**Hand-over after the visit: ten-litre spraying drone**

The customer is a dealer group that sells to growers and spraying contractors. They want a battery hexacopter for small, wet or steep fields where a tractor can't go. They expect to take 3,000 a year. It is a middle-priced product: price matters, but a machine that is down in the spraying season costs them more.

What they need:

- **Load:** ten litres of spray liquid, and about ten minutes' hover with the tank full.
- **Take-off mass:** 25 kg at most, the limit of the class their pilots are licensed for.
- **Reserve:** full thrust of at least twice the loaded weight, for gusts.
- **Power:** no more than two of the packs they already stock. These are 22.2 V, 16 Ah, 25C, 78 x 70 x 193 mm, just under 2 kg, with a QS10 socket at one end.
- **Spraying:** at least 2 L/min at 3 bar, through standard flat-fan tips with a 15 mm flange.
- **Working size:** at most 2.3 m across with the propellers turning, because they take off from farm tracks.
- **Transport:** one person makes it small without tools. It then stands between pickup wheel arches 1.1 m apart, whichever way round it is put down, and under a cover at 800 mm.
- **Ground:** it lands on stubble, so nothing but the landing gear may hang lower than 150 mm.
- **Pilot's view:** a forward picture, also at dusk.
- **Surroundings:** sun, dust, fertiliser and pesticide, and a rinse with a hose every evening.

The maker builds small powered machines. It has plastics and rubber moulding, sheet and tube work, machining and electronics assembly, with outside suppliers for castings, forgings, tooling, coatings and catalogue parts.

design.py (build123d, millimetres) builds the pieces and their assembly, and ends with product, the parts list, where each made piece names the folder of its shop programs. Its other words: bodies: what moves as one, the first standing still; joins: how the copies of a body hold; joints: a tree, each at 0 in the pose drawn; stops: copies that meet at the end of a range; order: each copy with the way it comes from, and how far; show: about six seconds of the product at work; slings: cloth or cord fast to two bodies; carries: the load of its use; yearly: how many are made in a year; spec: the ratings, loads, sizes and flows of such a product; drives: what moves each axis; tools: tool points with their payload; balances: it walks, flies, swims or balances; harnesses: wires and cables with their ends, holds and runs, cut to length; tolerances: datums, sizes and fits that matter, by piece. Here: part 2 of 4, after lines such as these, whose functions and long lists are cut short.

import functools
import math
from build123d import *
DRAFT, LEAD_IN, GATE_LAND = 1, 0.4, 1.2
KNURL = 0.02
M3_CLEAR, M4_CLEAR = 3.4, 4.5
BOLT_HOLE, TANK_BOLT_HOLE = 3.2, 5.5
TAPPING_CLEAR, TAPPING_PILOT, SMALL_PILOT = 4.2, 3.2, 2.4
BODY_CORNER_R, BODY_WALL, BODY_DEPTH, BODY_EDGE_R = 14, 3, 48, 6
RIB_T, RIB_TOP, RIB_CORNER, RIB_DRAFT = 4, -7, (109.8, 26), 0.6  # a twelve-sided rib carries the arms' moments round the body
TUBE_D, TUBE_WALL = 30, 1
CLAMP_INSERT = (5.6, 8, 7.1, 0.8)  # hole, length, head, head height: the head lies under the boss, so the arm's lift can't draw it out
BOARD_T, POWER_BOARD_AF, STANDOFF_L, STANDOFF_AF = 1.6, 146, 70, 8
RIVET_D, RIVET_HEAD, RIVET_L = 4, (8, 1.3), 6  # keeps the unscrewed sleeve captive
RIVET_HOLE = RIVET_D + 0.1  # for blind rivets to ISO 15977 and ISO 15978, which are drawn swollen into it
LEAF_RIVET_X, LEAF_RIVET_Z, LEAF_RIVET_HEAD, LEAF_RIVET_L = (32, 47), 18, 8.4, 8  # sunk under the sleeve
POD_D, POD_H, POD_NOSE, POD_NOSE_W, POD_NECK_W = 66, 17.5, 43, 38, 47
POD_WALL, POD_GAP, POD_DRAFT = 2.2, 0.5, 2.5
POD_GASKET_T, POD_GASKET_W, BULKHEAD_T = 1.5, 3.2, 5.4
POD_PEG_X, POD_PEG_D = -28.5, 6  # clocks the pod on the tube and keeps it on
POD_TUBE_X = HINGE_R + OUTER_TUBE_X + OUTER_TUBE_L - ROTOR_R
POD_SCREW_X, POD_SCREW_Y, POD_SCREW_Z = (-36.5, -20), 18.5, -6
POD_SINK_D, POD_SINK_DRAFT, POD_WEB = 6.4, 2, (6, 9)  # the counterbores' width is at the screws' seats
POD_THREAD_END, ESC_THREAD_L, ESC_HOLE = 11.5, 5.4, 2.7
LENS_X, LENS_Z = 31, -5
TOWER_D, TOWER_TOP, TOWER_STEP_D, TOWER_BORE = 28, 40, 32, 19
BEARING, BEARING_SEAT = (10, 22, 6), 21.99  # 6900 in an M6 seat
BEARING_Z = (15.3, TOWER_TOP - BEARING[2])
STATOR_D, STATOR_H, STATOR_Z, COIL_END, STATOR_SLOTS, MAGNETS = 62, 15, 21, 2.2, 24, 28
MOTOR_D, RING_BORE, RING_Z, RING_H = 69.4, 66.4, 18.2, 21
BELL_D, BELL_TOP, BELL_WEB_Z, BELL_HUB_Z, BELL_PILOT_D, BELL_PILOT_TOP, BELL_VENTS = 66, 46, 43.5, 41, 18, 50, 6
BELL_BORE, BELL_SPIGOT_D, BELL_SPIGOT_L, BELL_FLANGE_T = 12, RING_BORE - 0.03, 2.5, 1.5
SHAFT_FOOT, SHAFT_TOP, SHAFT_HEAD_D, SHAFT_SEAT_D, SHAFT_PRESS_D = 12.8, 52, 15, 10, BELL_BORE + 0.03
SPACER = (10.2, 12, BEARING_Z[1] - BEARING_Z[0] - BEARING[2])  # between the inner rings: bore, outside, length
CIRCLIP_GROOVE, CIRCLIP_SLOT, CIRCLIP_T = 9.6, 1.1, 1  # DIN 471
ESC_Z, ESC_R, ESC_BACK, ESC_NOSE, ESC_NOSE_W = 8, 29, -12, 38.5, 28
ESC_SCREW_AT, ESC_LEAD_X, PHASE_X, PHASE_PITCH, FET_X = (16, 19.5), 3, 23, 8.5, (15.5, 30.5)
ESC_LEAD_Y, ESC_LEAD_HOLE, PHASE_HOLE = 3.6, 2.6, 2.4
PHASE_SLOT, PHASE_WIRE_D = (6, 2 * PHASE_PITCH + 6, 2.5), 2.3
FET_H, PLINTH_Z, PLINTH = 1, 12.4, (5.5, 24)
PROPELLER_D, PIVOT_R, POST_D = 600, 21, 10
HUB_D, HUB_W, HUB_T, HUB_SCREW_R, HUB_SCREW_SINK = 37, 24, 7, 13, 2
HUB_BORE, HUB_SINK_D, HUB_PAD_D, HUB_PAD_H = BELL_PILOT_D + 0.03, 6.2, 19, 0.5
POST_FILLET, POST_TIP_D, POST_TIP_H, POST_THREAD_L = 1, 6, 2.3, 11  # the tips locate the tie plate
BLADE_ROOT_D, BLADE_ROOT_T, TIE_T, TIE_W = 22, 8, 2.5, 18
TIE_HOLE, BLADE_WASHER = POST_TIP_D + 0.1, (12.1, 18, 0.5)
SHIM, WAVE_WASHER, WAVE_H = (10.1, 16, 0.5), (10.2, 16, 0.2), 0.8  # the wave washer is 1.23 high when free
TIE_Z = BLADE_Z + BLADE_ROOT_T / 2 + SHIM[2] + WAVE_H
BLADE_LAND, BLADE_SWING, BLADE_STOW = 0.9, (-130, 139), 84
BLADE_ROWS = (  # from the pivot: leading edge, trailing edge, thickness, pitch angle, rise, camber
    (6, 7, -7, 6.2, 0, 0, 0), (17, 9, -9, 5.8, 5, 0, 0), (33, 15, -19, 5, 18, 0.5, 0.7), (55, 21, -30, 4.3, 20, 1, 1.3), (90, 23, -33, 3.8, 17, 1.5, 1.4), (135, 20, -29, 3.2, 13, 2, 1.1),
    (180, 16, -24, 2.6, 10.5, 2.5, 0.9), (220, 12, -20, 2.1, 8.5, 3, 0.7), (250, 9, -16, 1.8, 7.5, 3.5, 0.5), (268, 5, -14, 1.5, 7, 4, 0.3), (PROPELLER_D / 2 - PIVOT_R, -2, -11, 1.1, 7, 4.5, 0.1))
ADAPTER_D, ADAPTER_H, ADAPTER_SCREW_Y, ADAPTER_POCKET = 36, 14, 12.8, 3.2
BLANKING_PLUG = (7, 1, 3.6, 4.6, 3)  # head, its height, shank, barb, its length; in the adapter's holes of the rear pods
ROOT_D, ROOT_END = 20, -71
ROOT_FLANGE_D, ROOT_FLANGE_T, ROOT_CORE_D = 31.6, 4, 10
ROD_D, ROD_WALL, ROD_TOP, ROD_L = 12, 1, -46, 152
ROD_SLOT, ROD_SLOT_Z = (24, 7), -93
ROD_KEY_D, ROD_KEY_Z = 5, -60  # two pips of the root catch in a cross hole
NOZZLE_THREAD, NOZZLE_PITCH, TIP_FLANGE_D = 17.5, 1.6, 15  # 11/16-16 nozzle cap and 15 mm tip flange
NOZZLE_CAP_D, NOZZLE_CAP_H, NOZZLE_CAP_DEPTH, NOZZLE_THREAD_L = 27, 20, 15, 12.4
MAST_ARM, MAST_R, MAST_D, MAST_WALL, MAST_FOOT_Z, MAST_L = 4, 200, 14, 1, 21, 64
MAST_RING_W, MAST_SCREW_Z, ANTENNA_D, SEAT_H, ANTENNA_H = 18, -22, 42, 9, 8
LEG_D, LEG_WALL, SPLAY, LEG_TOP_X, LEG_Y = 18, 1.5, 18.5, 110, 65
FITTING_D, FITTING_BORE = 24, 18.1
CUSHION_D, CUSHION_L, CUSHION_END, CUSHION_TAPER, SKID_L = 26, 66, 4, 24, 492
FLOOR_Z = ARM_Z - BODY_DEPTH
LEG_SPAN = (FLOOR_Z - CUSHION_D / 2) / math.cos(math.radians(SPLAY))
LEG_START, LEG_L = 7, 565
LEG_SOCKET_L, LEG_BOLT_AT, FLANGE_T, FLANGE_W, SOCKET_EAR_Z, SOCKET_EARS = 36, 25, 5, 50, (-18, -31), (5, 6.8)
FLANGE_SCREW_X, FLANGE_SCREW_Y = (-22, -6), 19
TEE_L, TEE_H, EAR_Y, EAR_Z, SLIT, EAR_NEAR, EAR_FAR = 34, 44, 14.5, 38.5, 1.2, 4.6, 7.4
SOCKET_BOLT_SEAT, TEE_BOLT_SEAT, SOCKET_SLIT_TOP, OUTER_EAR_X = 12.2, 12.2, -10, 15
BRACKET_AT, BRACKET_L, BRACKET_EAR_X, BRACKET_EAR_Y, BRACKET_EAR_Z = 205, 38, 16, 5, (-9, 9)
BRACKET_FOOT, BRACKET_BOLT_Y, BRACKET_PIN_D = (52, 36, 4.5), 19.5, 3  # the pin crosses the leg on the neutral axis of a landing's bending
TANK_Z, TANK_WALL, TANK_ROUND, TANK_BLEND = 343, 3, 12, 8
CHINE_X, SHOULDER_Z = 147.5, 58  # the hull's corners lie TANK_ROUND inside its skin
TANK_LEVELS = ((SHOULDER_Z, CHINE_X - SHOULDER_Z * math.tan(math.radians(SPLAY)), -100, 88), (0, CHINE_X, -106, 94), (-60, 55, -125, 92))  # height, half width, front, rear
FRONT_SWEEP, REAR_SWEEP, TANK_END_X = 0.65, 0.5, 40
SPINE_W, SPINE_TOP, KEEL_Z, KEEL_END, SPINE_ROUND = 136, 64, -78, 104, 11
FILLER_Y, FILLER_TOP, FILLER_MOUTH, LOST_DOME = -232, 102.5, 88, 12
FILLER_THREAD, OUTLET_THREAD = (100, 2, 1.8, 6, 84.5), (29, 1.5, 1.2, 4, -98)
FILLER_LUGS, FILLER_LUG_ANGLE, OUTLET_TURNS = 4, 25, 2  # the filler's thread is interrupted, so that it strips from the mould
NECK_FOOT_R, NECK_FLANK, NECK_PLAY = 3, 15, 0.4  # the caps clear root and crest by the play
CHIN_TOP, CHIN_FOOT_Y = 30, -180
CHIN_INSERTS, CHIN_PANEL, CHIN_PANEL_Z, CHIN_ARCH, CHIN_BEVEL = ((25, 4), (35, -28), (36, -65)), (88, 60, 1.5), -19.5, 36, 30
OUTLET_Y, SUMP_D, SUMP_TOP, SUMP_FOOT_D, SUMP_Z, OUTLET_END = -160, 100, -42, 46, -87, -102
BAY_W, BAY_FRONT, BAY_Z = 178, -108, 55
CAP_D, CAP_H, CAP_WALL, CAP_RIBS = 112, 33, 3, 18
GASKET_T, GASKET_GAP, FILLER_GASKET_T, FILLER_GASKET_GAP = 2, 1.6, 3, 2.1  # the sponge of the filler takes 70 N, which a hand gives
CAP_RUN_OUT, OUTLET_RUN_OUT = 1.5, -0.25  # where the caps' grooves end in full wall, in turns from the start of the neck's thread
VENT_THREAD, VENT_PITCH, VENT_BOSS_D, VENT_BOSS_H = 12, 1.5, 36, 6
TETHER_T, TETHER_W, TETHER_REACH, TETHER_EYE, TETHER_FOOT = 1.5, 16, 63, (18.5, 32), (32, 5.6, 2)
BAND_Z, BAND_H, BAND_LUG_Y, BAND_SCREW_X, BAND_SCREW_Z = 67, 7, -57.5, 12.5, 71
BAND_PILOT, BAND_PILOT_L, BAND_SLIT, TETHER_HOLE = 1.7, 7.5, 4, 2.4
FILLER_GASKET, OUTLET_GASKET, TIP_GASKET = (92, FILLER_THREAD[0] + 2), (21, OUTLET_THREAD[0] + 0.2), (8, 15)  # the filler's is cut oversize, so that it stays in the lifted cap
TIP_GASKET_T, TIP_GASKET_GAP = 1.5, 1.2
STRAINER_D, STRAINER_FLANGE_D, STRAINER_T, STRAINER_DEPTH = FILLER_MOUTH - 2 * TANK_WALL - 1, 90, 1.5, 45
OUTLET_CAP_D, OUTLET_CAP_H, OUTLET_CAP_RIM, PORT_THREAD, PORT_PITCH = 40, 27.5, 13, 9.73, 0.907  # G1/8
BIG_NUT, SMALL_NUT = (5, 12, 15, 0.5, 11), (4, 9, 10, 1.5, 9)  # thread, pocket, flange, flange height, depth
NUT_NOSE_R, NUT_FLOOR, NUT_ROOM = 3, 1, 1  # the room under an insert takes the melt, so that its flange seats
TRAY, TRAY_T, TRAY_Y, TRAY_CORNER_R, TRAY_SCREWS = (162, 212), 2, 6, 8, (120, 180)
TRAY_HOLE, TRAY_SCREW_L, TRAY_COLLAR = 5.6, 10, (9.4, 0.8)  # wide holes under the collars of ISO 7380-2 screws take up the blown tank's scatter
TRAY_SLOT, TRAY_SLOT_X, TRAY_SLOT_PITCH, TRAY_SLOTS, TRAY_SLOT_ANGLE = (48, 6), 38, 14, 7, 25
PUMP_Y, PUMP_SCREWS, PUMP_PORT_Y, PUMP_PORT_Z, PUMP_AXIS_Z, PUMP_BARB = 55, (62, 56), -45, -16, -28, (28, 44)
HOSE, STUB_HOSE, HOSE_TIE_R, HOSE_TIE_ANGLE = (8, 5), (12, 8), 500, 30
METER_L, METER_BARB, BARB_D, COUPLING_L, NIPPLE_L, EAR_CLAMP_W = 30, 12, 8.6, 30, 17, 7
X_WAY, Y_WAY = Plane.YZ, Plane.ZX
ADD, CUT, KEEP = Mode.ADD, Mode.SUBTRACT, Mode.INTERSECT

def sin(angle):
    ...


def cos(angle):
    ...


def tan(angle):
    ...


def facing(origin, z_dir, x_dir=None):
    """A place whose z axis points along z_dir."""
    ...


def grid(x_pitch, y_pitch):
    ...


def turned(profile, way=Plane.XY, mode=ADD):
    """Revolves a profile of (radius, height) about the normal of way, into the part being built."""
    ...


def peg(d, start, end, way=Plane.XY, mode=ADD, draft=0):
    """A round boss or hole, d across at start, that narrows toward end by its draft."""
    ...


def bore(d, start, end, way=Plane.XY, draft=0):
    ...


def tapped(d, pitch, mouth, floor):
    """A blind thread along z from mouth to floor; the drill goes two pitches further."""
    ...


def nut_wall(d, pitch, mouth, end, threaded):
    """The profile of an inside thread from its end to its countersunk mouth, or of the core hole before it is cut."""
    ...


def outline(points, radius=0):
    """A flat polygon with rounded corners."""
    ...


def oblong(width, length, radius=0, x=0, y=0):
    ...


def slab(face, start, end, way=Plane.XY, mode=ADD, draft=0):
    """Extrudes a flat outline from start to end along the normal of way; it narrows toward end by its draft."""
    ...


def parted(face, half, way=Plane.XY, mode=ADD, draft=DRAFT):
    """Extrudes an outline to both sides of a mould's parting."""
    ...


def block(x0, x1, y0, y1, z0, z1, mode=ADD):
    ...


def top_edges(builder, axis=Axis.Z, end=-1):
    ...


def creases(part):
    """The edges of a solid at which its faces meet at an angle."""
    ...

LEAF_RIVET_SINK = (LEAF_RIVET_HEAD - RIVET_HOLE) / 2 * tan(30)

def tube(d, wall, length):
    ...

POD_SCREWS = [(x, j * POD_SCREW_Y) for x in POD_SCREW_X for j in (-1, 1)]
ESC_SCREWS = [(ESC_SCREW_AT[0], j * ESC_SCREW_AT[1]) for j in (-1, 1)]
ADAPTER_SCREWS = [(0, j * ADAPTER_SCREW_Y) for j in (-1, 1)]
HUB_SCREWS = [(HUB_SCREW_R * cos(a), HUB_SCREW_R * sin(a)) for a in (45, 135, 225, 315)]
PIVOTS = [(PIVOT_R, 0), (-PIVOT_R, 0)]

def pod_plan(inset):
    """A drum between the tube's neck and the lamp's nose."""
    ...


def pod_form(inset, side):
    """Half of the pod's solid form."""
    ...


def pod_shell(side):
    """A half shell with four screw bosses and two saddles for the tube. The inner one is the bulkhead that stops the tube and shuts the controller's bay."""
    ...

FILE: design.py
def make_pod_base(stock=0):
    """With stock, the casting before it is machined."""
    shell, roof, seat = pod_shell(1), POD_H - POD_WALL, BEARING_SEAT / 2
    with BuildPart() as base:
        add(shell)
        turned([(0, POD_H - 1), (TOWER_STEP_D / 2 + 0.2, POD_H - 1), (TOWER_STEP_D / 2, STATOR_Z + stock), (TOWER_D / 2 + 2 * stock, STATOR_Z + stock),
                *([(TOWER_D / 2 + stock, TOWER_TOP)] if stock else [(TOWER_D / 2, TOWER_TOP - LEAD_IN), (TOWER_D / 2 - LEAD_IN, TOWER_TOP)]), (0, TOWER_TOP)])
        with Locations((POD_PEG_X, 0)):
            peg(POD_PEG_D, roof + 0.5, roof - 3.3, draft=2)
        for x in FET_X:
            slab(oblong(PLINTH[0] + 0.4, PLINTH[1] + 0.4, 1, x=x), roof + 0.5, PLINTH_Z, draft=3)
        with Locations(*ESC_SCREWS):
            peg(6.4, roof + 0.5, ESC_Z + BOARD_T, draft=3)
        slab(oblong(*PHASE_SLOT, x=PHASE_X), POD_H + 0.1, roof - 0.1, mode=CUT, draft=3)
        low, high = BEARING_Z[0] + BEARING[2], BEARING_Z[1]
        if stock:
            turned([(0, roof - 1), (seat - stock, roof - 1), (seat - 2 * stock, low - stock), (TOWER_BORE / 2 - 2 * stock, low - stock), (TOWER_BORE / 2 - stock, high + stock), (seat - 2 * stock, high + stock), (seat - stock, TOWER_TOP), (0, TOWER_TOP)], mode=CUT)
        else:
            turned([(0, roof), (seat + LEAD_IN, roof), (seat, roof + LEAD_IN), (seat, low), (TOWER_BORE / 2, low), (TOWER_BORE / 2, high), (seat, high),
                    (seat, TOWER_TOP - LEAD_IN), (seat + LEAD_IN, TOWER_TOP), (0, TOWER_TOP)], mode=CUT)
            with Locations(*POD_SCREWS):
                tapped(3, 0.5, POD_GAP, POD_THREAD_END)
            with Locations(*ESC_SCREWS):
                tapped(2.5, 0.45, ESC_Z + BOARD_T, ESC_Z + BOARD_T + ESC_THREAD_L)
    return base.part


def lens_window(mode):
    slab(outline([(LENS_X, LENS_Z), (100, LENS_Z), (100, -30), (LENS_X - 2, -30)]), -30, 30, Plane.XZ, mode)


def make_pod_cover(drilled=True):
    """The lower half of the tube's clamp, in metal like the upper."""
    shell = pod_shell(-1)
    with BuildPart() as cover:
        add(shell)
        lens_window(CUT)
        with Locations(*POD_SCREWS):
            bore(POD_SINK_D, POD_SCREW_Z, -POD_H, draft=-POD_SINK_DRAFT)
            if drilled:
                bore(M3_CLEAR, 0, -POD_H)
        with Locations(*ADAPTER_SCREWS):
            bore(M3_CLEAR, -POD_H, POD_WALL - POD_H, draft=3)
    return cover.part


def make_pod_gasket():
    """Closed-cell EPDM, squeezed by a third between base and cover; its two ends butt against the bung."""
    rim, bay = pod_plan(0.2), pod_plan(0.2 + POD_GASKET_W)
    with BuildSketch() as opening:
        add(bay)
        add(oblong(2 * POD_NOSE, POD_D, x=POD_TUBE_X + BULKHEAD_T / 2 + POD_NOSE), mode=KEEP)
        add(oblong(POD_NOSE, TUBE_D - 2 * TUBE_WALL, x=-POD_NOSE / 2))
        add(oblong(POD_NOSE, TUBE_D + 0.2, x=POD_TUBE_X + 0.1 - POD_NOSE / 2))
    with BuildPart() as gasket:
        with BuildSketch():
            add(rim)
            add(opening.sketch, mode=CUT)
            with Locations(*POD_SCREWS):
                Circle(BOLT_HOLE / 2, mode=CUT)
        extrude(amount=POD_GASKET_T)
    return gasket.part


def make_phase_grommet():
    """Fills the slot in the pod's roof, whose top is at z = 0, and seals round the winding's three tails."""
    width, length, radius = PHASE_SLOT
    with BuildPart() as grommet:
        slab(oblong(width + 2, length + 2, radius + 1), 0, 1)
        slab(oblong(width + 0.5, length + 0.5, radius + 0.25), 0, -POD_WALL - 1.3, draft=3)
        chamfer(top_edges(grommet, end=0), 0.6)
        with GridLocations(0, PHASE_PITCH, 1, 3):
            bore(PHASE_WIRE_D, 1, -2 * POD_WALL)
    return grommet.part


def make_lamp_lens():
    outer, room = pod_form(0, -1), pod_form(POD_WALL, -1)
    with BuildPart() as lens:
        add(outer)
        add(room, mode=CUT)
        lens_window(KEEP)
    return lens.part


def make_speed_controller():
    with BuildPart() as board:
        with BuildSketch():
            Circle(ESC_R)
            add(oblong(ESC_NOSE, ESC_NOSE_W, 3, x=ESC_NOSE / 2))
            add(oblong(40, 80, x=ESC_BACK - 20), mode=CUT)
            with Locations(*ESC_SCREWS):
                Circle(ESC_HOLE / 2, mode=CUT)
            with Locations((ESC_LEAD_X, -ESC_LEAD_Y), (ESC_LEAD_X, ESC_LEAD_Y)):
                Circle(ESC_LEAD_HOLE / 2, mode=CUT)
            with Locations((PHASE_X, 0)), GridLocations(0, PHASE_PITCH, 1, 3):
                Circle(PHASE_HOLE / 2, mode=CUT)
        extrude(amount=BOARD_T)
    return board.part


def make_motor_bell(stock=0):
    """Closes the magnet ring, carries the shaft and the hub, and pumps cooling air through its vents. Spigot, bore, pilot and top are turned.
    With ring and shaft on, it is balanced to G6.3 by putty inside its skirt. With stock, the casting."""
    rim, spigot, web, pilot, top = RING_Z + RING_H, BELL_SPIGOT_D / 2, BELL_WEB_Z, BELL_PILOT_D / 2, BELL_TOP + stock
    foot, hole = rim - BELL_SPIGOT_L, BELL_BORE / 2
    if stock:
        seat = [(spigot + stock, foot), (spigot + 1.3 * stock, rim - stock), (MOTOR_D / 2, rim - stock)]
        boss = [(pilot + 1.5 * stock, top), (pilot + stock, BELL_PILOT_TOP + stock), (hole - 2.3 * stock, BELL_PILOT_TOP + stock), (hole - stock, BELL_HUB_Z)]
    else:
        seat = [(spigot - LEAD_IN, foot), (spigot, foot + LEAD_IN), (spigot, rim), (MOTOR_D / 2, rim)]
        boss = [(pilot, top), (pilot, BELL_PILOT_TOP - LEAD_IN), (pilot - LEAD_IN, BELL_PILOT_TOP), (hole + LEAD_IN, BELL_PILOT_TOP), (hole, BELL_PILOT_TOP - LEAD_IN), (hole, BELL_HUB_Z)]
    with BuildPart() as bell:
        turned([(16, BELL_HUB_Z), (17.5, web), (spigot - 3.4, web), (spigot - 2.4, web - 1), (spigot - 2, foot), *seat,
                (MOTOR_D / 2, rim + BELL_FLANGE_T), (BELL_D / 2 + 0.2, rim + 2), (BELL_D / 2, BELL_TOP - 0.8), (BELL_D / 2 - 0.8 - stock, top), *boss])
        with PolarLocations(0, BELL_VENTS, start_angle=30):
            slab(outline([(19, -5.8), (27.5, -9), (27.5, 9), (19, 5.8)], 2.5), BELL_TOP + 0.6, web - 0.1, mode=CUT, draft=4)
        if not stock:
            with Locations(*HUB_SCREWS):
                bore(3, BELL_HUB_Z, BELL_TOP)
    return bell.part


SHAFT_PROFILE = [  # radius and height, from the foot up
    (SHAFT_SEAT_D / 2 - 0.4, SHAFT_FOOT), (SHAFT_SEAT_D / 2, SHAFT_FOOT + 0.4), (SHAFT_SEAT_D / 2, TOWER_TOP), (SHAFT_PRESS_D / 2 - 0.1, TOWER_TOP),
    (SHAFT_PRESS_D / 2, BELL_HUB_Z), (SHAFT_PRESS_D / 2, BELL_PILOT_TOP), (SHAFT_HEAD_D / 2, BELL_PILOT_TOP), (SHAFT_HEAD_D / 2, SHAFT_TOP)]


def make_bearing_spacer():
    """As long as the tower's shoulder, so that the shaft is pressed through both inner rings without loading the balls."""
    return washer(*SPACER)


def make_motor_shaft():
    """Pressed through the bell from above: the thrust draws the bell against its head."""
    with BuildPart() as shaft:
        turned([(0, SHAFT_FOOT), *SHAFT_PROFILE, (0, SHAFT_TOP)])
        turned([(CIRCLIP_GROOVE / 2, BEARING_Z[0]), (8, BEARING_Z[0]), (8, BEARING_Z[0] - CIRCLIP_SLOT), (CIRCLIP_GROOVE / 2, BEARING_Z[0] - CIRCLIP_SLOT)], mode=CUT)
    return shaft.part


def make_propeller_hub(stock=0):
    """Stands on z = 0; the blades swing on its two posts. With stock, the forging."""
    shoulder, deck = TIE_Z - BELL_TOP, HUB_T - HUB_PAD_H
    top = shoulder + POST_TIP_H
    with BuildSketch() as plan:
        Circle(HUB_D / 2)
        SlotCenterToCenter(2 * PIVOT_R, HUB_W)
        fillet([v for v in plan.vertices() if abs(v.X) < HUB_D / 2], 4)
    with BuildPart() as post:
        turned([(0, deck - 1), (HUB_PAD_D / 2 + HUB_PAD_H + 1, deck - 1), (HUB_PAD_D / 2 - stock, HUB_T + stock), (0, HUB_T + stock)])
        if stock:
            peg(POST_D + 4 * stock, HUB_T, top + stock, draft=4)
        else:
            turned([(0, HUB_T), (POST_D / 2, HUB_T), (POST_D / 2, shoulder), (POST_TIP_D / 2, shoulder), (POST_TIP_D / 2, top), (0, top)])
        fillet(post.edges().filter_by(GeomType.CIRCLE).filter_by_position(Axis.Z, HUB_T - 0.1, HUB_T + 1).sort_by(SortBy.RADIUS)[0], POST_FILLET)
    with BuildPart() as hub:
        slab(plan.sketch, 0, deck, draft=4)
        with Locations(*PIVOTS):
            add(post.part)
        if stock:
            slab(plan.sketch, 0, -stock, draft=4)
        else:
            bore(HUB_BORE, 0, HUB_T)
            bore(HUB_BORE + 2 * LEAD_IN, 0, 1, draft=45)
            with Locations(*PIVOTS):
                tapped(4, 0.7, top, top - POST_THREAD_L)
            with Locations(*HUB_SCREWS):
                bore(BOLT_HOLE, 0, HUB_T)
                bore(HUB_SINK_D, HUB_T, HUB_T - HUB_SCREW_SINK)
    return hub.part


def make_tie_plate():
    with BuildPart() as plate:
        with BuildSketch():
            SlotCenterToCenter(2 * PIVOT_R, TIE_W)
            with Locations(*PIVOTS):
                Circle(TIE_HOLE / 2, mode=CUT)
        extrude(amount=TIE_T)
    return plate.part


def blade_section(x, lead, trail, thick, pitch, rise, camber):
    """A cambered aerofoil with a narrow land at each edge."""
    def point(share, lift):
        y = lead + (trail - lead) * share
        return Vector(x, y, rise + y * tan(pitch) + lift)

    shape = ((0, 0), (0.1, 0.68), (0.32, 1), (0.65, 0.68), (1, 0))
    skins = [[point(share, 4 * camber * share * (1 - share) + way * (BLADE_LAND / 2 + part * full * (thick - BLADE_LAND))) for share, full in shape] for way, part in ((1, 0.7), (-1, 0.3))]
    splines = [Edge.make_spline(skin, parameters=[0, 0.16, 0.38, 0.68, 1]) for skin in skins]
    return Wire([splines[0], Edge.make_line(skins[0][-1], skins[1][-1]), splines[1], Edge.make_line(skins[1][0], skins[0][0])])


@functools.cache
def make_anticlockwise_blade():
    with BuildPart() as blade:
        add(Solid.make_loft([blade_section(*row) for row in BLADE_ROWS]))
        r, half = BLADE_ROOT_D / 2, BLADE_ROOT_T / 2
        turned([(0, -half), (r - 1, -half), (r - 0.1, 1 - half), (r, 0), (r - 0.1, half - 1), (r - 1, half), (0, half)])
        bore(POST_D + 0.2, -half, half)
        bore(POST_D + 1.2, -half, 1 - half, draft=45)  # clears the post's fillet
        for side in (-1, 1):  # coring
            turned([(r - 3.6, side * half), (r - 3.3, side * 2.5), (r - 2.1, side * 2.5), (r - 1.8, side * half)], mode=CUT)
    return blade.part


def make_clockwise_blade():
    other = make_anticlockwise_blade()
    with BuildPart() as blade:
        mirror(other, about=Plane.XZ)
    return blade.part


# ---------------------------------------------------------------- drop rods and mast


def make_rod_adapter():
    """A funnel under the pod; its collar squeezes the flange of the rod's root by a fifth. Its rim is at z = 0."""
    r, hole, seat = ADAPTER_D / 2, ROOT_D / 2 + 0.1, -ADAPTER_POCKET
    with BuildPart() as coring:
        turned([(hole + 2, seat), (r - 1.9, seat), (r - 2.7, -7), (r - 4.4, -10), (hole + 2.3, -10)])
        with Locations(*ADAPTER_SCREWS):
            slab(oblong(6.4, 10), -ADAPTER_H, 0, mode=CUT, draft=DRAFT)
    with BuildPart() as adapter:
        turned([(r - 1.7, 0), (r, 0), (r, -GATE_LAND), (r - 0.6, -7.4), (r - 2.6, -11.4), (hole + 2, -ADAPTER_H), (hole + 0.8, -ADAPTER_H), (hole + 0.2, 1.5 - ADAPTER_H), (hole, seat), (r - 1.9, seat)])
        add(coring.part, mode=CUT)
        with Locations(*ADAPTER_SCREWS):
            bore(SMALL_PILOT, 0, -11.2)
    return adapter.part


def make_rod_root():
    """Silicone, so that the rod gives way in the crop. Both adapter screws pass through its closed flange: they keep it in and aim it, and it seals them."""
    r, flange, socket, core = ROOT_D / 2, -POD_H - ROOT_FLANGE_T, ROD_D / 2 - 0.2, ROOT_CORE_D / 2
    with BuildPart() as root:
        turned([(0, -POD_H), (ROOT_FLANGE_D / 2, -POD_H), (ROOT_FLANGE_D / 2 - 0.1, flange), (r, flange), (r - 0.6, ROOT_END + 2), (r - 2, ROOT_END),
                (socket + 0.6, ROOT_END), (socket, ROOT_END + 1), (socket, ROD_TOP), (core, ROD_TOP), (core - 0.4, flange - 1), (0, flange - 1)])
        with Locations(*ADAPTER_SCREWS):
            bore(2.6, -POD_H, flange)
        with Locations((0, 0, ROD_KEY_Z)), PolarLocations(0, 2):
            peg(ROD_KEY_D + 0.4, socket + 0.8, socket - 0.8, X_WAY, draft=15)
    return root.part


def make_drop_rod():
    """From its top at x = 0; the feed tube enters by the slot."""
    with BuildPart() as rod:
        tube(ROD_D, ROD_WALL, ROD_L)
        with BuildSketch():
            with Locations((ROD_TOP - ROD_SLOT_Z, 0)):
                SlotOverall(*ROD_SLOT)
        extrude(amount=ROD_D, mode=CUT)
        with Locations((ROD_TOP - ROD_KEY_Z, 0)):
            bore(ROD_KEY_D, -ROD_D, ROD_D)
    return rod.part


def make_nozzle_cap(threaded=True):
    """Its rim is at z = 0."""
    r, core = NOZZLE_CAP_D / 2, (NOZZLE_THREAD - NOZZLE_PITCH) / 2
    with BuildPart() as cap:
        turned([(r, 0), (r - 0.1, -3), (r - 1.6, -4.5), (r - 2.2, -13), (r - 4.5, -18), (r - 7, -NOZZLE_CAP_H), (5.25, -NOZZLE_CAP_H), (5.1, -NOZZLE_CAP_DEPTH),
                (core, -NOZZLE_CAP_DEPTH), *nut_wall(NOZZLE_THREAD, NOZZLE_PITCH, 0, -NOZZLE_THREAD_L, threaded)])
        with PolarLocations(r - 2.3, 10):
            peg(4, -1, -12.5, draft=4)
    return cap.part


def clamp_ears(way):
    """Two ears across a slit, on the normal of way: the screw's head bears on the near one, and the far one is tapped."""
    peg(9, 0, EAR_NEAR, way, draft=DRAFT)
    peg(9, 0, -EAR_FAR, way, draft=DRAFT)


def clamp_ear_holes(way):
    bore(M3_CLEAR, 0, EAR_NEAR, way)
    bore(3, 0, -EAR_FAR, way)


def make_mast_foot(drilled=True):
    """A slit ring round the arm, with a spigot for the mast."""
    ring, spigot = TUBE_D + 6, MAST_D - 2 * MAST_WALL - 0.1
    with BuildPart() as foot:
        peg(ring, 0, MAST_RING_W / 2, X_WAY, draft=DRAFT)
        peg(ring, 0, -MAST_RING_W / 2, X_WAY, draft=DRAFT)
        turned([(0, 12), (MAST_D / 2 + 0.5, 12), (MAST_D / 2 + 0.5, MAST_FOOT_Z), (spigot / 2, MAST_FOOT_Z), (spigot / 2, MAST_FOOT_Z + 13), (spigot / 2 - 0.6, MAST_FOOT_Z + 14), (0, MAST_FOOT_Z + 14)])
        bore(7.4, MAST_FOOT_Z + 14, ring / 2, draft=DRAFT)
        parted(outline([(-EAR_FAR, -14), (EAR_NEAR, -14), (EAR_NEAR, MAST_SCREW_Z - 4.5), (-EAR_FAR, MAST_SCREW_Z - 4.5)]), 4, X_WAY, draft=0.6)
        if drilled:
            with Locations((0, 0, MAST_SCREW_Z)):
                clamp_ear_holes(Y_WAY)
        bore(TUBE_D, -MAST_RING_W, MAST_RING_W, X_WAY)
        block(-MAST_RING_W, MAST_RING_W, -SLIT, SLIT, -40, 0, CUT)
    return foot.part


def make_mast():
    with BuildPart() as mast:
        tube(MAST_D, MAST_WALL, MAST_L)
    return mast.part


def make_antenna_seat():
    """A funnel on top of the mast, whose end is at z = 0."""
    spigot, r = MAST_D / 2 - MAST_WALL - 0.05, ANTENNA_D / 2 - 1
    with BuildPart() as seat:
        turned([(spigot - 2.2, -12), (spigot - 0.7, -12), (spigot - 0.12, -11), (spigot, 0), (MAST_D / 2 + 0.5, 0), (r - 0.1, SEAT_H - 2), (r, SEAT_H), (r - 4, SEAT_H), (spigot - 1.8, 2)])
    return seat.part


# ---------------------------------------------------------------- landing gear

FLANGE_PLANE = Plane(origin=(0, 0, 0), x_dir=(cos(SPLAY), 0, -sin(SPLAY)), z_dir=(sin(SPLAY), 0, cos(SPLAY)))  # the body's underside, seen from the leg
FLANGE_SCREWS = [(x, j * FLANGE_SCREW_Y) for x in FLANGE_SCREW_X for j in (-1, 1)]
TEE_FLOOR = LEG_SPAN - LEG_START - LEG_L
FLANK_GAP = (LEG_TOP_X + (FLOOR_Z - TANK_Z) * tan(SPLAY) - CHINE_X) * cos(SPLAY) - TANK_ROUND  # from the leg's axis to the tank
BRACKET_SOLE = BIG_NUT[3] - FLANK_GAP


def outer_slit(low, high, mode):
    """Between the ears on a leg's outer side."""
    block(0, 30, -SLIT / 2, SLIT / 2, low, high, mode)


def socket_coring(wider, mode):
    """Hollows the root of a leg socket's ears."""
    slab(oblong(4.6 + wider, 6 + wider, 1, OUTER_EAR_X - 0.5, -0.9), 0, SOCKET_SLIT_TOP - 2, mode=mode, draft=DRAFT)


def make_leg_socket(drilled=True):
    """The leg runs down -z; the flange leans by the splay. Two ears draw the socket tight, and a bolt crosses it."""
    with BuildPart() as flange:
        slab(oblong(38, FLANGE_W + 1, 6, x=-10), 12, -12, draft=DRAFT)
        slab(oblong(200, 200), -FLANGE_T, 0, FLANGE_PLANE, KEEP)
    with BuildPart() as socket:
        peg(FITTING_D + 1.4, 8, -LEG_SOCKET_L, draft=DRAFT)
        with BuildPart():
            slab(oblong(20, 3.6, x=-18), 10, -24, draft=DRAFT)
            slab(outline([(-30, 8), (-10, -22), (-10, -30), (-30, -30)]), -5, 5, Plane.XZ, CUT)
        slab(oblong(14, sum(SOCKET_EARS), 2, OUTER_EAR_X - 2.5, (SOCKET_EARS[0] - SOCKET_EARS[1]) / 2), 0, -LEG_SOCKET_L, draft=RIB_DRAFT)
        slab(oblong(200, 200), 0, 40, FLANGE_PLANE, CUT)
        add(flange.part)
        turned([(0, 10), (9.6, 10), (7.9, -LEG_START), (LEG_D / 2, -LEG_START), (LEG_D / 2, 1 - LEG_SOCKET_L), (LEG_D / 2 + 0.7, -LEG_SOCKET_L), (0, -LEG_SOCKET_L)], mode=CUT)
        outer_slit(-LEG_SOCKET_L, SOCKET_SLIT_TOP, CUT)
        socket_coring(0, CUT)
        if drilled:
            with Locations((0, 0, -LEG_BOLT_AT)):
                bore(BOLT_HOLE, -FITTING_D, FITTING_D, Y_WAY)
            with Locations(*[(OUTER_EAR_X, 0, z) for z in SOCKET_EAR_Z]):
                bore(M3_CLEAR, 0, EAR_NEAR + 1, Y_WAY)
                bore(3, 0, -EAR_FAR - 1, Y_WAY)
            with Locations(*[FLANGE_PLANE.location * Pos(x, y) for x, y in FLANGE_SCREWS]):
                bore(TAPPING_CLEAR, 0, -FLANGE_T)
    return socket.part


def make_leg():
    with BuildPart() as leg:
        tube(LEG_D, LEG_WALL, LEG_L)
        with Locations((LEG_BOLT_AT - LEG_START, 0)):
            bore(BOLT_HOLE, -LEG_D, LEG_D, Y_WAY)
        with Locations((BRACKET_AT - LEG_START, 0)):
            bore(BRACKET_PIN_D, -LEG_D, LEG_D, Y_WAY)
    return leg.part


def make_skid():
    with BuildPart() as skid:
        tube(LEG_D, LEG_WALL, SKID_L)
        with Locations((SKID_L / 2 - LEG_Y, 0), (SKID_L / 2 + LEG_Y, 0)):
            bore(BOLT_HOLE, -LEG_D, LEG_D)
    return skid.part


def tee_slit(mode):
    block(-SLIT / 2, SLIT / 2, -30, 30, TEE_H - 13, TEE_H, mode)


def make_skid_tee(drilled=True):
    """The skid runs along y; the leg is clamped in the slit socket above it."""
    r, hole, half = FITTING_D / 2, FITTING_BORE / 2, TEE_L / 2
    with BuildPart() as tee:
        turned([(0, -half), (r - 0.6, -half), (r + 0.2, 1 - half), (r + 0.2, half - 1), (r - 0.6, half), (0, half)], Y_WAY)
        peg(FITTING_D, 0, TEE_H)
        with Locations((0, -EAR_Y, EAR_Z), (0, EAR_Y, EAR_Z)):
            clamp_ears(X_WAY)
            bore(2, -EAR_FAR, EAR_NEAR, X_WAY)  # cored
            if drilled:
                clamp_ear_holes(X_WAY)
        turned([(0, -half), (hole + 0.6, -half), (hole, 1 - half), (hole, half - 1), (hole + 0.6, half), (0, half)], Y_WAY, CUT)
        turned([(0, 0), (LEG_D / 2 - 1.4, 0), (LEG_D / 2 - 1.1, TEE_FLOOR), (LEG_D / 2, TEE_FLOOR), (LEG_D / 2, TEE_H - 1), (LEG_D / 2 + 0.6, TEE_H), (0, TEE_H)], mode=CUT)
        tee_slit(CUT)
        if drilled:
            bore(BOLT_HOLE, -FITTING_D, FITTING_D, X_WAY)
    return tee.part


def make_skid_cushion():
    """Its closed end is at z = 0."""
    r, hole = CUSHION_D / 2, LEG_D / 2 - 0.2
    with BuildPart() as cushion:
        turned([(0, 0), (r - 2, 0), (r, 2), (r, CUSHION_L - CUSHION_TAPER), (hole + 1.8, CUSHION_L), (hole + 0.6, CUSHION_L), (hole, CUSHION_L - 1), (hole, CUSHION_END), (0, CUSHION_END)])
    return cushion.part

def make_tank_bracket(drilled=True):
    """A slit clamp on the leg, with a hollow foot toward the tank at -x; the tank's two bolts pass beside the leg."""
    r, hole, half, (width, height, thick) = FITTING_D / 2 + 0.2, LEG_D / 2, BRACKET_L / 2, BRACKET_FOOT
    root = r - BRACKET_SOLE * tan(DRAFT)
    with BuildPart() as coring:
        slab(oblong(12, LEG_D, 1.5, x=BRACKET_SOLE + thick + 6), half, 1.8, draft=DRAFT)
        bore(2 * r + 0.6, 0, half, draft=DRAFT)
    with BuildPart() as ear:
        slab(oblong(2 * BRACKET_EAR_Y + 0.2, 9.2), BRACKET_EAR_X - 10, BRACKET_EAR_X + 4.5, X_WAY, draft=RIB_DRAFT)
        fillet(top_edges(ear, Axis.X).filter_by(Axis.Y), 4)
    with BuildPart() as bracket:
        peg(2 * r, -half, half)
        slab(outline([(BRACKET_SOLE, -root), (0, -r), (0, r), (BRACKET_SOLE, root)]), -half, half)
        slab(oblong(width, height, 10), BRACKET_SOLE, BRACKET_SOLE + thick, X_WAY, draft=DRAFT)
        with Locations(*[(0, 0, z) for z in BRACKET_EAR_Z]):
            add(ear.part)
        with Locations(Location(), Rot(180, 0, 0)):
            add(coring.part, mode=CUT)
        turned([(0, -half), (hole + 0.6, -half), (hole, 1 - half), (hole, half - 1), (hole + 0.6, half), (0, half)], mode=CUT)
        slab(oblong(SLIT + 0.5, 2 * BRACKET_L), 2 * r, 0, X_WAY, CUT, DRAFT)
        if drilled:
            bore(BRACKET_PIN_D, -FITTING_D, FITTING_D, Y_WAY)
            with Locations(*[(BRACKET_EAR_X, 0, z) for z in BRACKET_EAR_Z]):
                bore(M3_CLEAR, -r, r, Y_WAY)
        with Locations((0, -BRACKET_BOLT_Y), (0, BRACKET_BOLT_Y)):
            bore(TANK_BOLT_HOLE + 0.2, BRACKET_SOLE + thick, BRACKET_SOLE, X_WAY, draft=DRAFT)
    return bracket.part


# ---------------------------------------------------------------- tank

NOSE_Y = FILLER_Y - SPINE_W / 2
CHIN_ANGLE = math.degrees(math.atan2(CHIN_TOP - KEEL_Z, CHIN_FOOT_Y - NOSE_Y))
LEGS = [(side, y) for side in (1, -1) for y in (-LEG_Y, LEG_Y)]


def leg_place(side, y, down=0):
    """On a leg's axis, down from the body: z points up the leg, x outward."""
    return Pos(side * LEG_TOP_X, y, FLOOR_Z) * Rot(0, 0, 90 - 90 * side) * Rot(0, -SPLAY, 0) * Pos(0, 0, -down)


def chin_place(x, z):
    """On the slope under the tank's nose: z points out of it, y up it."""
    return facing((x, NOSE_Y + (CHIN_TOP - z) / tan(CHIN_ANGLE), z), (0, -sin(CHIN_ANGLE), -cos(CHIN_ANGLE)), (1, 0, 0))


FLANK_NUTS = [Pos(0, 0, -TANK_Z) * leg_place(side, y, BRACKET_AT) * facing((-FLANK_GAP, j * BRACKET_BOLT_Y, 0), (1, 0, 0)) for side, y in LEGS for j in (-1, 1)]
TRAY_NUTS = [Pos(x, TRAY_Y + y, BAY_Z) for x, y in grid(*TRAY_SCREWS)]
PUMP_NUTS = [facing((x, PUMP_Y + y, KEEL_Z), (0, 0, -1)) for x, y in grid(*PUMP_SCREWS)]
CHIN_NUTS = [chin_place(side * x, z) * Pos(0, 0, -CHIN_PANEL[2] * (z > CHIN_PANEL_Z)) for x, z in CHIN_INSERTS for side in (-1, 1)]


def blown_round(profile, foot, inset):
    """A neck from its profile of (radius, height), rounded at the corner foot; or with inset the room that a wall of even thickness leaves in it."""
    with BuildPart() as form:
        with BuildSketch(Plane.XZ) as section:
            Polygon(*profile, *[(-r, z) for r, z in profile[::-1]], align=None)
            fillet([corner for corner in section.vertices() if math.dist((abs(corner.X), corner.Y), foot) < 0.01], NECK_FOOT_R)
            if inset:
                offset(amount=-inset)
            split(bisect_by=Plane.YZ)
        revolve(axis=Axis.Z)
    return form.part


def insert_pocket(size, inset):
    """The pocket of a blind insert, or with inset the closed boss that the wall makes over it."""
    with BuildPart() as pocket:
        peg(size[1] + 2 * inset, 1, -size[4] - inset)
        fillet(top_edges(pocket, end=0), NUT_NOSE_R + inset)
        if inset:
            peg(size[1] + 2 * inset + 2, 0.4 - inset, -0.8 - inset, draft=45)
    return pocket.part


def neck_thread(size, starts, angle=360, play=0):
    """Stretches of a neck's thread, at the tank's heights, each from its start (in turns) on; with play, those of the groove in its cap."""
    root, depth, crest, pitch, z = size
    inner, outer, tip = root / 2 - 0.2, root / 2 + depth + play, (crest + play) / 2
    base = tip + (outer - inner) * tan(NECK_FLANK)
    with BuildPart() as stretch:
        with BuildLine() as path:
            Helix(pitch, pitch * angle / 360, root / 2)
        with BuildSketch(Plane.XZ):
            Polygon((inner, -base), (outer, -tip), (outer, tip), (inner, base), align=None)
        sweep(path=path.wire(), is_frenet=True)
    return [Pos(0, 0, z + start * pitch) * Rot(0, 0, 360 * start) * stretch.part for start in starts]


@functools.cache
def tank_form(inset=0):
    """The tank's solid form, or with inset the room inside it; both necks end in domes that are trimmed off."""
    corners = [(side * x, y, z) for z, half, front, rear in TANK_LEVELS for side in (-1, 1)
               for x, y in ((half, front), (half, rear), (TANK_END_X, front - FRONT_SWEEP * (half - TANK_END_X)), (TANK_END_X, rear + REAR_SWEEP * (half - TANK_END_X)))]
    with BuildPart() as hull:
        ConvexPolyhedron(corners)
        offset(amount=TANK_ROUND - inset, kind=Kind.ARC)
    with BuildPart() as spine:  # nose and keel in one
        half = SPINE_W / 2 - inset
        with BuildSketch(Plane.XY.offset(KEEL_Z + inset)):
            with Locations((0, FILLER_Y)):
                Circle(half)
                Rectangle(2 * half, KEEL_END - inset - FILLER_Y, align=(Align.CENTER, Align.MIN))
        extrude(amount=SPINE_TOP - KEEL_Z - 2 * inset)
        split(bisect_by=Plane((0, NOSE_Y, CHIN_TOP), z_dir=(0, sin(CHIN_ANGLE), cos(CHIN_ANGLE))).offset(inset))
        fillet(creases(spine.part), SPINE_ROUND - inset)
        block(-100, 100, BAY_FRONT - 14, 200, 0, 100, CUT)
    with BuildPart() as bay:  # for the batteries
        slab(oblong(BAY_W + 2 * inset, 400 + 2 * inset, 12 + inset, y=BAY_FRONT + 200), BAY_Z - inset, 100)
        fillet(top_edges(bay, end=0), 4 + inset)
    with BuildPart() as panel:  # sunk in the chin, with a bevelled edge
        width, height, sunk = CHIN_PANEL
        for rise in (0, sunk + 1):
            wider = inset * tan(CHIN_BEVEL / 2) + rise / tan(CHIN_BEVEL)
            with BuildSketch(Plane(chin_place(0, CHIN_PANEL_Z)).offset(rise - sunk - inset)):
                with BuildLine():
                    arch = EllipticalCenterArc((0, height - CHIN_ARCH), width / 2 + wider, CHIN_ARCH + wider, arc_size=180)
                    Polyline(arch @ 1, (-width / 2 - wider, -wider), (width / 2 + wider, -wider), arch @ 0)
                make_face()
        loft(ruled=True)
    filler, outlet, mouth = FILLER_THREAD[0] / 2, OUTLET_THREAD[0] / 2, FILLER_MOUTH / 2
    neck = blown_round([(filler + 6, SPINE_TOP - 12), (filler + 6, SPINE_TOP - 0.4), (filler, SPINE_TOP + 0.3), (filler, FILLER_TOP - 0.6), (filler - 0.6, FILLER_TOP),
                        (mouth, FILLER_TOP), (mouth, FILLER_TOP + LOST_DOME)], (filler, SPINE_TOP + 0.3), inset)
    sump = blown_round([(outlet, OUTLET_END - LOST_DOME), (outlet, SUMP_Z), (SUMP_FOOT_D / 2, SUMP_Z), (SUMP_D / 2, SUMP_TOP), (SUMP_D / 2, SUMP_TOP + 10)], (outlet, SUMP_Z), inset)
    pockets = [insert_pocket(size, inset) for size in (BIG_NUT, SMALL_NUT)]
    with BuildPart() as form:
        add(hull.part)
        add(bay.part, mode=CUT)
        fillet(creases(form.part), 6 - inset)
        add(spine.part)
        fillet(creases(form.part), TANK_BLEND + inset)
        add(Pos(0, OUTLET_Y) * sump)
        fillet([edge for edge in creases(form.part) if edge.center().Z > KEEL_Z - 1], TANK_BLEND + inset)
        add(Pos(0, FILLER_Y) * neck)
        add(panel.part, mode=CUT)
        for pocket, places in zip(pockets, (FLANK_NUTS, TRAY_NUTS + PUMP_NUTS + CHIN_NUTS)):
            with Locations(*places):
                add(pocket, mode=CUT)
    return form.part


@functools.cache
def blown_form():
    """What the mould encloses."""
    body = tank_form()
    lugs = neck_thread(FILLER_THREAD, [k / FILLER_LUGS for k in range(FILLER_LUGS)], FILLER_LUG_ANGLE)
    turns = neck_thread(OUTLET_THREAD, range(OUTLET_TURNS))
    with BuildPart() as form:
        add(body)
        for y, ridges in ((FILLER_Y, lugs), (OUTLET_Y, turns)):
            for ridge in ridges:
                add(Pos(0, y) * ridge)
    return form.part


def make_tank():
    """One moulding, whose wall is open only at the two necks."""
    outer, room = blown_form(), tank_form(TANK_WALL)
    with BuildPart() as tank:
        add(outer)
        add(room, mode=CUT)
        block(-200, 200, -350, 250, OUTLET_END, FILLER_TOP, KEEP)
    return tank.part


CAP_Z, OUTLET_CAP_Z = FILLER_TOP + FILLER_GASKET_GAP, OUTLET_END - GASKET_GAP


def cap_groove(size, cap_z, run_out, turns):
    """The turns of the groove in a cap whose sealing face is at the tank's height cap_z, counted from its blunt end."""
    return [Pos(0, 0, -cap_z) * turn for turn in neck_thread(size, [run_out + k for k in turns], play=NECK_PLAY)]


def make_filler_cap(threaded=True):
    """Its sealing face is at z = 0."""
    r, core, foot = CAP_D / 2 - 0.6, FILLER_THREAD[0] / 2 + NECK_PLAY, CAP_WALL - CAP_H
    cuts = cap_groove(FILLER_THREAD, CAP_Z, CAP_RUN_OUT, range(-4, 0)) if threaded else []
    top, vent = CAP_WALL + VENT_BOSS_H, VENT_THREAD if threaded else VENT_THREAD - 2
    with BuildPart() as spoke:
        slab(oblong(r - 19, 3, x=r / 2 + 7.5), CAP_WALL - 1, top - 0.5, draft=3)
        slab(outline([(VENT_BOSS_D / 2 - 2, top), (r, top), (r, CAP_WALL + 0.5)]), -3, 3, Plane.XZ, CUT)
    with BuildPart() as cap:
        turned([(core + 2.4, foot), (r + 0.2, foot), (r - 0.4, CAP_WALL - 2), (r - 2, CAP_WALL), (VENT_BOSS_D / 2 + 1, CAP_WALL), (VENT_BOSS_D / 2, top), (vent / 2, top), (vent / 2, 0),
                (VENT_THREAD / 2 + 2.6, 0), (VENT_THREAD / 2 + 3, VENT_BOSS_H), (VENT_BOSS_D / 2 - 2.6, VENT_BOSS_H), (VENT_BOSS_D / 2 - 1.6, 0), (core, 0), (core, foot + 2.4)])
        with PolarLocations(0, CAP_RIBS):
            slab(oblong(3, 4.6, 1, x=r - 0.1), foot, CAP_WALL - 2, draft=DRAFT)
        with PolarLocations(0, 6):
            add(spoke.part)
        for cut in cuts:
            add(cut, mode=CUT)
    return cap.part


def washer(inner, outer, thick):
    with BuildPart() as ring:
        with BuildSketch():
            Circle(outer / 2)
            Circle(inner / 2, mode=CUT)
        extrude(amount=thick)
    return ring.part


def make_filler_gasket():
    return washer(*FILLER_GASKET, FILLER_GASKET_T)


def make_outlet_gasket():
    return washer(*OUTLET_GASKET, GASKET_T)


def make_tip_gasket():
    return washer(*TIP_GASKET, TIP_GASKET_T)


def make_filler_strainer():
    """A slotted basket whose flange lies on the neck's lip at z = 0, inside the gasket; it is relieved over the lip's trimmed edge."""
    r = STRAINER_D / 2
    with BuildPart() as basket:
        turned([(0, -STRAINER_DEPTH), (r - 4, -STRAINER_DEPTH), (r, 0.3), (FILLER_MOUTH / 2, 0.3), (FILLER_MOUTH / 2 + 0.3, 0), (STRAINER_FLANGE_D / 2, 0), (STRAINER_FLANGE_D / 2, STRAINER_T),
                (r - STRAINER_T, STRAINER_T), (r - 4 - STRAINER_T, STRAINER_T - STRAINER_DEPTH), (0, STRAINER_T - STRAINER_DEPTH)])
        with BuildSketch(Plane.XY.offset(-STRAINER_DEPTH)):
            with PolarLocations(29, 30):
                Rectangle(16, 1.6)
            with PolarLocations(13, 12):
                Rectangle(10, 1.6)
        extrude(amount=STRAINER_T, mode=CUT)
    return basket.part


TETHER_Z = SPINE_TOP + 0.3
TETHER_R = (CAP_Z + CAP_WALL + VENT_BOSS_H - TETHER_Z - TETHER_T) / 2


def make_cap_tether():
    """From z = 0: a foot that is screwed to the neck's band, a strap bent over the cap's front, and an eye under the breather."""
    top, knee, screws = 2 * TETHER_R + TETHER_T, BAND_LUG_Y - 2 * TETHER_T, BAND_SCREW_Z - TETHER_Z
    with BuildPart() as tether:
        with BuildSketch(Plane.XY.offset(top)):
            Circle(TETHER_EYE[1] / 2)
            Rectangle(TETHER_W, TETHER_REACH, align=(Align.CENTER, Align.MAX))
            Circle(TETHER_EYE[0] / 2, mode=CUT)
        extrude(amount=TETHER_T)
        with BuildSketch(Plane.YZ):
            with Locations((-TETHER_REACH, TETHER_R + TETHER_T)):
                Circle(TETHER_R + TETHER_T)
                Circle(TETHER_R, mode=CUT)
                Rectangle(top, 2 * top, align=(Align.MIN, Align.CENTER), mode=CUT)
        extrude(amount=TETHER_W / 2, both=True)
        with BuildSketch(Plane.YZ):
            with Locations((knee, 2 * TETHER_T)):
                Circle(2 * TETHER_T)
                Circle(TETHER_T, mode=CUT)
                Rectangle(top, top, align=(Align.MIN, Align.MAX), mode=KEEP)
        extrude(amount=TETHER_W / 2, both=True)
        block(-TETHER_W / 2, TETHER_W / 2, -TETHER_REACH, knee, 0, TETHER_T)
        block(-TETHER_W / 2, TETHER_W / 2, BAND_LUG_Y - TETHER_T, BAND_LUG_Y, 2 * TETHER_T, screws)
        with BuildSketch(Plane.XZ.offset(-BAND_LUG_Y)), Locations((0, screws)):
            RectangleRounded(*TETHER_FOOT)
            with GridLocations(2 * BAND_SCREW_X, 0, 2, 1):
                Circle(TETHER_HOLE / 2, mode=CUT)
        extrude(amount=TETHER_T)
    return tether.part


def make_tether_band():
    """Stands on z = 0. It is slit between its two screws and springs over the thread; the strap's foot then closes it round the neck."""
    r, width = FILLER_THREAD[0] / 2, TETHER_FOOT[0] + 1
    with BuildPart() as band:
        peg(2 * (r + TETHER_T), 0, BAND_H, draft=RIB_DRAFT)
        slab(oblong(width, 20, 1, y=BAND_LUG_Y + 10), 0, BAND_H, draft=0.5)
        slab(oblong(TETHER_W, 3.4, 1, y=BAND_LUG_Y + 3.7), BAND_H, 0, mode=CUT, draft=DRAFT)
        bore(2 * r, BAND_H, 0, draft=RIB_DRAFT)
        slab(oblong(BAND_SLIT, 20, y=BAND_LUG_Y), BAND_H, 0, mode=CUT, draft=DRAFT)
        with GridLocations(2 * BAND_SCREW_X, 0, 2, 1), Locations((0, 0, BAND_SCREW_Z - BAND_Z)):
            bore(BAND_PILOT, BAND_LUG_Y, BAND_LUG_Y + BAND_PILOT_L, Y_WAY)
    return band.part


def make_outlet_cap(threaded=True):
    """Its sealing face is at z = 0."""
    r, port, rim = OUTLET_CAP_D / 2, (PORT_THREAD if threaded else PORT_THREAD - 1.4) / 2, OUTLET_CAP_RIM
    core, cuts = OUTLET_THREAD[0] / 2 + NECK_PLAY, cap_groove(OUTLET_THREAD, OUTLET_CAP_Z, OUTLET_RUN_OUT, range(3)) if threaded else []
    with BuildPart() as cap:
        turned([(r - 1, rim), (r - 1.3, -1.5), (r - 3, -3.2), (11, -5), (8.6, -9), (8, rim - OUTLET_CAP_H), (port, rim - OUTLET_CAP_H), (port, -7), (PORT_THREAD / 2 + 0.1, -7), (9.6, 0),
                (core, 0), (core, rim - 1), (core + 1.8, rim)])
        with PolarLocations(r - 1.5, 12):
            peg(3.4, rim, 0, draft=2)
        for cut in cuts:
            add(cut, mode=CUT)
    return cap.part


def make_battery_tray():
    with BuildPart() as tray:
        with BuildSketch():
            RectangleRounded(*TRAY, TRAY_CORNER_R)
            with Locations(*grid(*TRAY_SCREWS)):
                Circle(TRAY_HOLE / 2, mode=CUT)
            for side in (-1, 1):
                with Locations((side * TRAY_SLOT_X, 0)), GridLocations(0, TRAY_SLOT_PITCH, 1, TRAY_SLOTS):
                    SlotOverall(*TRAY_SLOT, rotation=side * TRAY_SLOT_ANGLE, mode=CUT)
        extrude(amount=TRAY_T)
    return tray.part


# ---------------------------------------------------------------- standard parts

SCREW_HEADS = {("ISO4762", 3): (5.5, 3, 2.5), ("ISO4762", 4): (7, 4, 3), ("ISO4762", 5): (8.5, 5, 4), ("ISO4762", 2.5): (4.5, 2.5, 2), ("ISO7380", 3): (5.7, 1.65, 2), ("ISO7380", 4): (7.6, 2.2, 2.5),
               ("TAPPING", 2.2): (4.2, 1.8, 2.2), ("TAPPING", 2.9): (5.5, 2.4, 3), ("TAPPING", 3.9): (7.4, 3.2, 4)}  # across, high, key
SCREWS = {"Arm clamp screw": "ISO4762 M4x25", "Arm stop screw": "ISO4762 M3x8", "Cover screw": "ISO7380 M3x8", "Hinge bolt": "ISO4762 M3x45", "Pod screw": "ISO4762 M3x16", "Controller screw": "ISO4762 M2.5x6",
          "Hub screw": "ISO7380 M3x10", "Blade screw": "ISO7380 M4x10", "Adapter screw": "TAPPING 2.9x13", "Socket screw": "TAPPING 3.9x16", "Leg bolt": "ISO7380 M3x30", "Skid bolt": "ISO7380 M3x30",
          "Tee screw": "ISO7380 M3x12", "Mast screw": "ISO7380 M3x12", "Nozzle screw": "ISO7380 M3x8", "Tank bolt": "ISO4762 M5x12", "Pump screw": "ISO4762 M4x12",
          "Camera screw": "ISO4762 M3x25", "Box screw": "ISO7380 M3x8", "Deck screw": "ISO7380 M4x8", "Bracket screw": "ISO7380 M3x16", "Socket clamp screw": "ISO7380 M3x12", "Tether screw": "TAPPING 2.2x8"}


@functools.cache
def make_screw(name):
    standard, size = name.split()
    d, length = map(float, size.lstrip("M").split("x"))
    across, high, key = SCREW_HEADS[standard, d]
    r = across / 2
    head = {"ISO4762": [(r, 0.9 * high), (0.9 * r, high)], "ISO7380": [(r, 0.2 * high), (0.8 * r, 0.65 * high), (0.48 * r, high)], "TAPPING": [(r, 0.55 * high), (0.65 * r, high)]}[standard]
    tip = [(0.1 * d, -length), (d / 2, 0.8 * d - length)] if standard == "TAPPING" else [(0.38 * d, -length), (d / 2, 0.12 * d - length)]
    with BuildPart() as screw:
        turned([(0, -length), *tip, (d / 2, 0), (r, 0), *head, (0, high)])
        with BuildSketch(Plane.XY.offset(high)):
            if standard == "TAPPING":
                Rectangle(key, key / 4)
                Rectangle(key / 4, key)
            else:
                RegularPolygon(key / 2, 6, major_radius=False)
        extrude(amount=-0.6 * high, mode=CUT)
    return screw.part


def make_tray_screw():
    """A button head with a collar: it needs no washer, and so stays well below the packs."""
    plain = make_screw(f"ISO7380 M4x{TRAY_SCREW_L}")
    with BuildPart() as screw:
        add(plain)
        peg(TRAY_COLLAR[0], 0, TRAY_COLLAR[1])
    return screw.part


def make_lock_nut():
    with BuildPart() as nut:
        with BuildSketch():
            RegularPolygon(5.5 / 2, 6, major_radius=False)
        extrude(amount=2.4)
        peg(5.2, 2.4, 4, draft=14)
        bore(3, 0, 4)
    return nut.part


def make_insert(d=3, length=6):
    with BuildPart() as insert:
        turned([(d / 2, 0), (d / 2 + 0.5, 0), (d / 2 + 0.5, -length), (d / 2, -length)])
    return insert.part


def make_clamp_insert():
    """Its head bears on z = 0 from below."""
    hole, length, head, high = CLAMP_INSERT
    with BuildPart() as insert:
        turned([(2, -high), (head / 2, -high), (head / 2, 0), (hole / 2 + KNURL, 0), (hole / 2 + KNURL, length - 1), (hole / 2 - 0.2, length), (2, length)])
    return insert.part


def make_blind_insert(thread, hole, head, high, depth):
    with BuildPart() as insert:
        peg(hole + 2 * KNURL, 0, NUT_ROOM - depth)
        fillet(top_edges(insert, end=0), NUT_NOSE_R - NUT_ROOM / 2)
        peg(head, 0, high)
        bore(thread, high, NUT_ROOM + NUT_FLOOR - depth)
    return insert.part


def make_standoff():
    with BuildPart() as standoff:
        with BuildSketch():
            RegularPolygon(STANDOFF_AF / 2, 6, major_radius=False)
        extrude(amount=STANDOFF_L)
        peg(4, 0, -8)
        bore(4, STANDOFF_L, STANDOFF_L - 9)
    return standoff.part


def make_spring_pin(d, length):
    """Coiled, 0.3 wider when free. In the fold it presses on ears and lug alike with about 20 MPa, and so holds the arm at any angle with 1.5 N m."""
    r, half = d / 2, length / 2
    with BuildPart() as pin:
        turned([(0.6 * r, -half), (0.9 * r, -half), (r + 0.02, r / 2 - half), (r + 0.02, half - r / 2), (0.9 * r, half), (0.6 * r, half)])
    return pin.part


def make_leaf_rivet():
    """The top of its countersunk head is at z = 0."""
    r = RIVET_HOLE / 2
    with BuildPart() as rivet:
        turned([(0, -LEAF_RIVET_L), (r, -LEAF_RIVET_L), (r, -LEAF_RIVET_SINK), (LEAF_RIVET_HEAD / 2, 0), (1.1, 0), (1.1, -1.5), (0, -1.5)])
    return rivet.part


def make_stop_rivet():
    """Its head bears on z = 0."""
    r, high = RIVET_HEAD[0] / 2, RIVET_HEAD[1]
    with BuildPart() as rivet:
        turned([(0, -RIVET_L), (RIVET_HOLE / 2, -RIVET_L), (RIVET_HOLE / 2, 0), (r, 0), (r, 0.6), (r - 1.4, high), (1.1, high), (1.1, 0), (0, 0)])
    return rivet.part


def make_hose_clamp():
    """Closed on the hose, with its ear toward x."""
    r = STUB_HOSE[0] / 2 - 0.2
    with BuildPart() as clamp:
        peg(2 * r + 1.2, 0, EAR_CLAMP_W)
        slab(oblong(4, 6, 1.2, x=r + 1.6), 0, EAR_CLAMP_W)
        slab(oblong(1.8, 4.8, 0.6, x=r + 2.1), 0, EAR_CLAMP_W, mode=CUT)
        bore(2 * r, 0, EAR_CLAMP_W)
    return clamp.part


def make_shaft_circlip():
    r = CIRCLIP_GROOVE / 2
    with BuildPart() as ring:
        with BuildSketch():
            with Locations((0, 0.35)):
                Circle(r + 1.45)
            with Locations((0, -r - 0.6)):
                RectangleRounded(8.4, 4.4, 1.4)
            Circle(r, mode=CUT)
            Rectangle(2.4, 12, align=(Align.CENTER, Align.MAX), mode=CUT)
            with Locations((-2.7, -6), (2.7, -6)):
                Circle(0.75, mode=CUT)
        extrude(amount=CIRCLIP_T)
    return ring.part


def make_wave_washer():
    """Three waves, at their working height."""
    inner, outer, thick = WAVE_WASHER

    def rim(d):
        return Edge.make_spline([(d / 2 * cos(a), d / 2 * sin(a), (WAVE_H - thick) * (1 + cos(3 * a)) / 2) for a in range(0, 360, 10)], periodic=True)

    with BuildPart() as spring:
        extrude(Face.make_surface_from_curves(rim(inner), rim(outer)), amount=thick, dir=(0, 0, 1))
    return spring.part


def make_bearing_inner_ring():
    return washer(BEARING[0], 13.8, BEARING[2])


def make_bearing_outer_ring():
    r, width = BEARING[1] / 2, BEARING[2]
    with BuildPart() as ring:
        turned([(6.95, 0.3), (9.2, 0.3), (9.2, 0), (r - 0.3, 0), (r, 0.3), (r, width - 0.3), (r - 0.3, width), (9.2, width), (9.2, width - 0.3), (6.95, width - 0.3)])
    return ring.part


def make_grommet(size):
    """Once the leads are through, its bore is filled round them with neutral-curing silicone."""
    hole, inner, flange = (d / 2 for d in size)
    with BuildPart() as grommet:
        turned([(inner + 0.6, -2), (flange - 0.8, -2), (flange, 0), (hole, 0), (hole, BODY_WALL), (flange, BODY_WALL), (flange - 0.8, BODY_WALL + 2), (inner + 0.6, BODY_WALL + 2), (inner, BODY_WALL + 1), (inner, -1)])
    return grommet.part


def make_blanking_plug():
    """Seals an adapter screw's hole in a pod that carries no rod. Its head bears on z = 0 from below."""
    head, high, shank, barb, nose = BLANKING_PLUG
    with BuildPart() as plug:
        turned([(0, -high), (head / 2 - high, -high), (head / 2, 0), (shank / 2, 0), (shank / 2, POD_WALL), (barb / 2, POD_WALL), (barb / 4, POD_WALL + nose), (0, POD_WALL + nose)])
    return plug.part
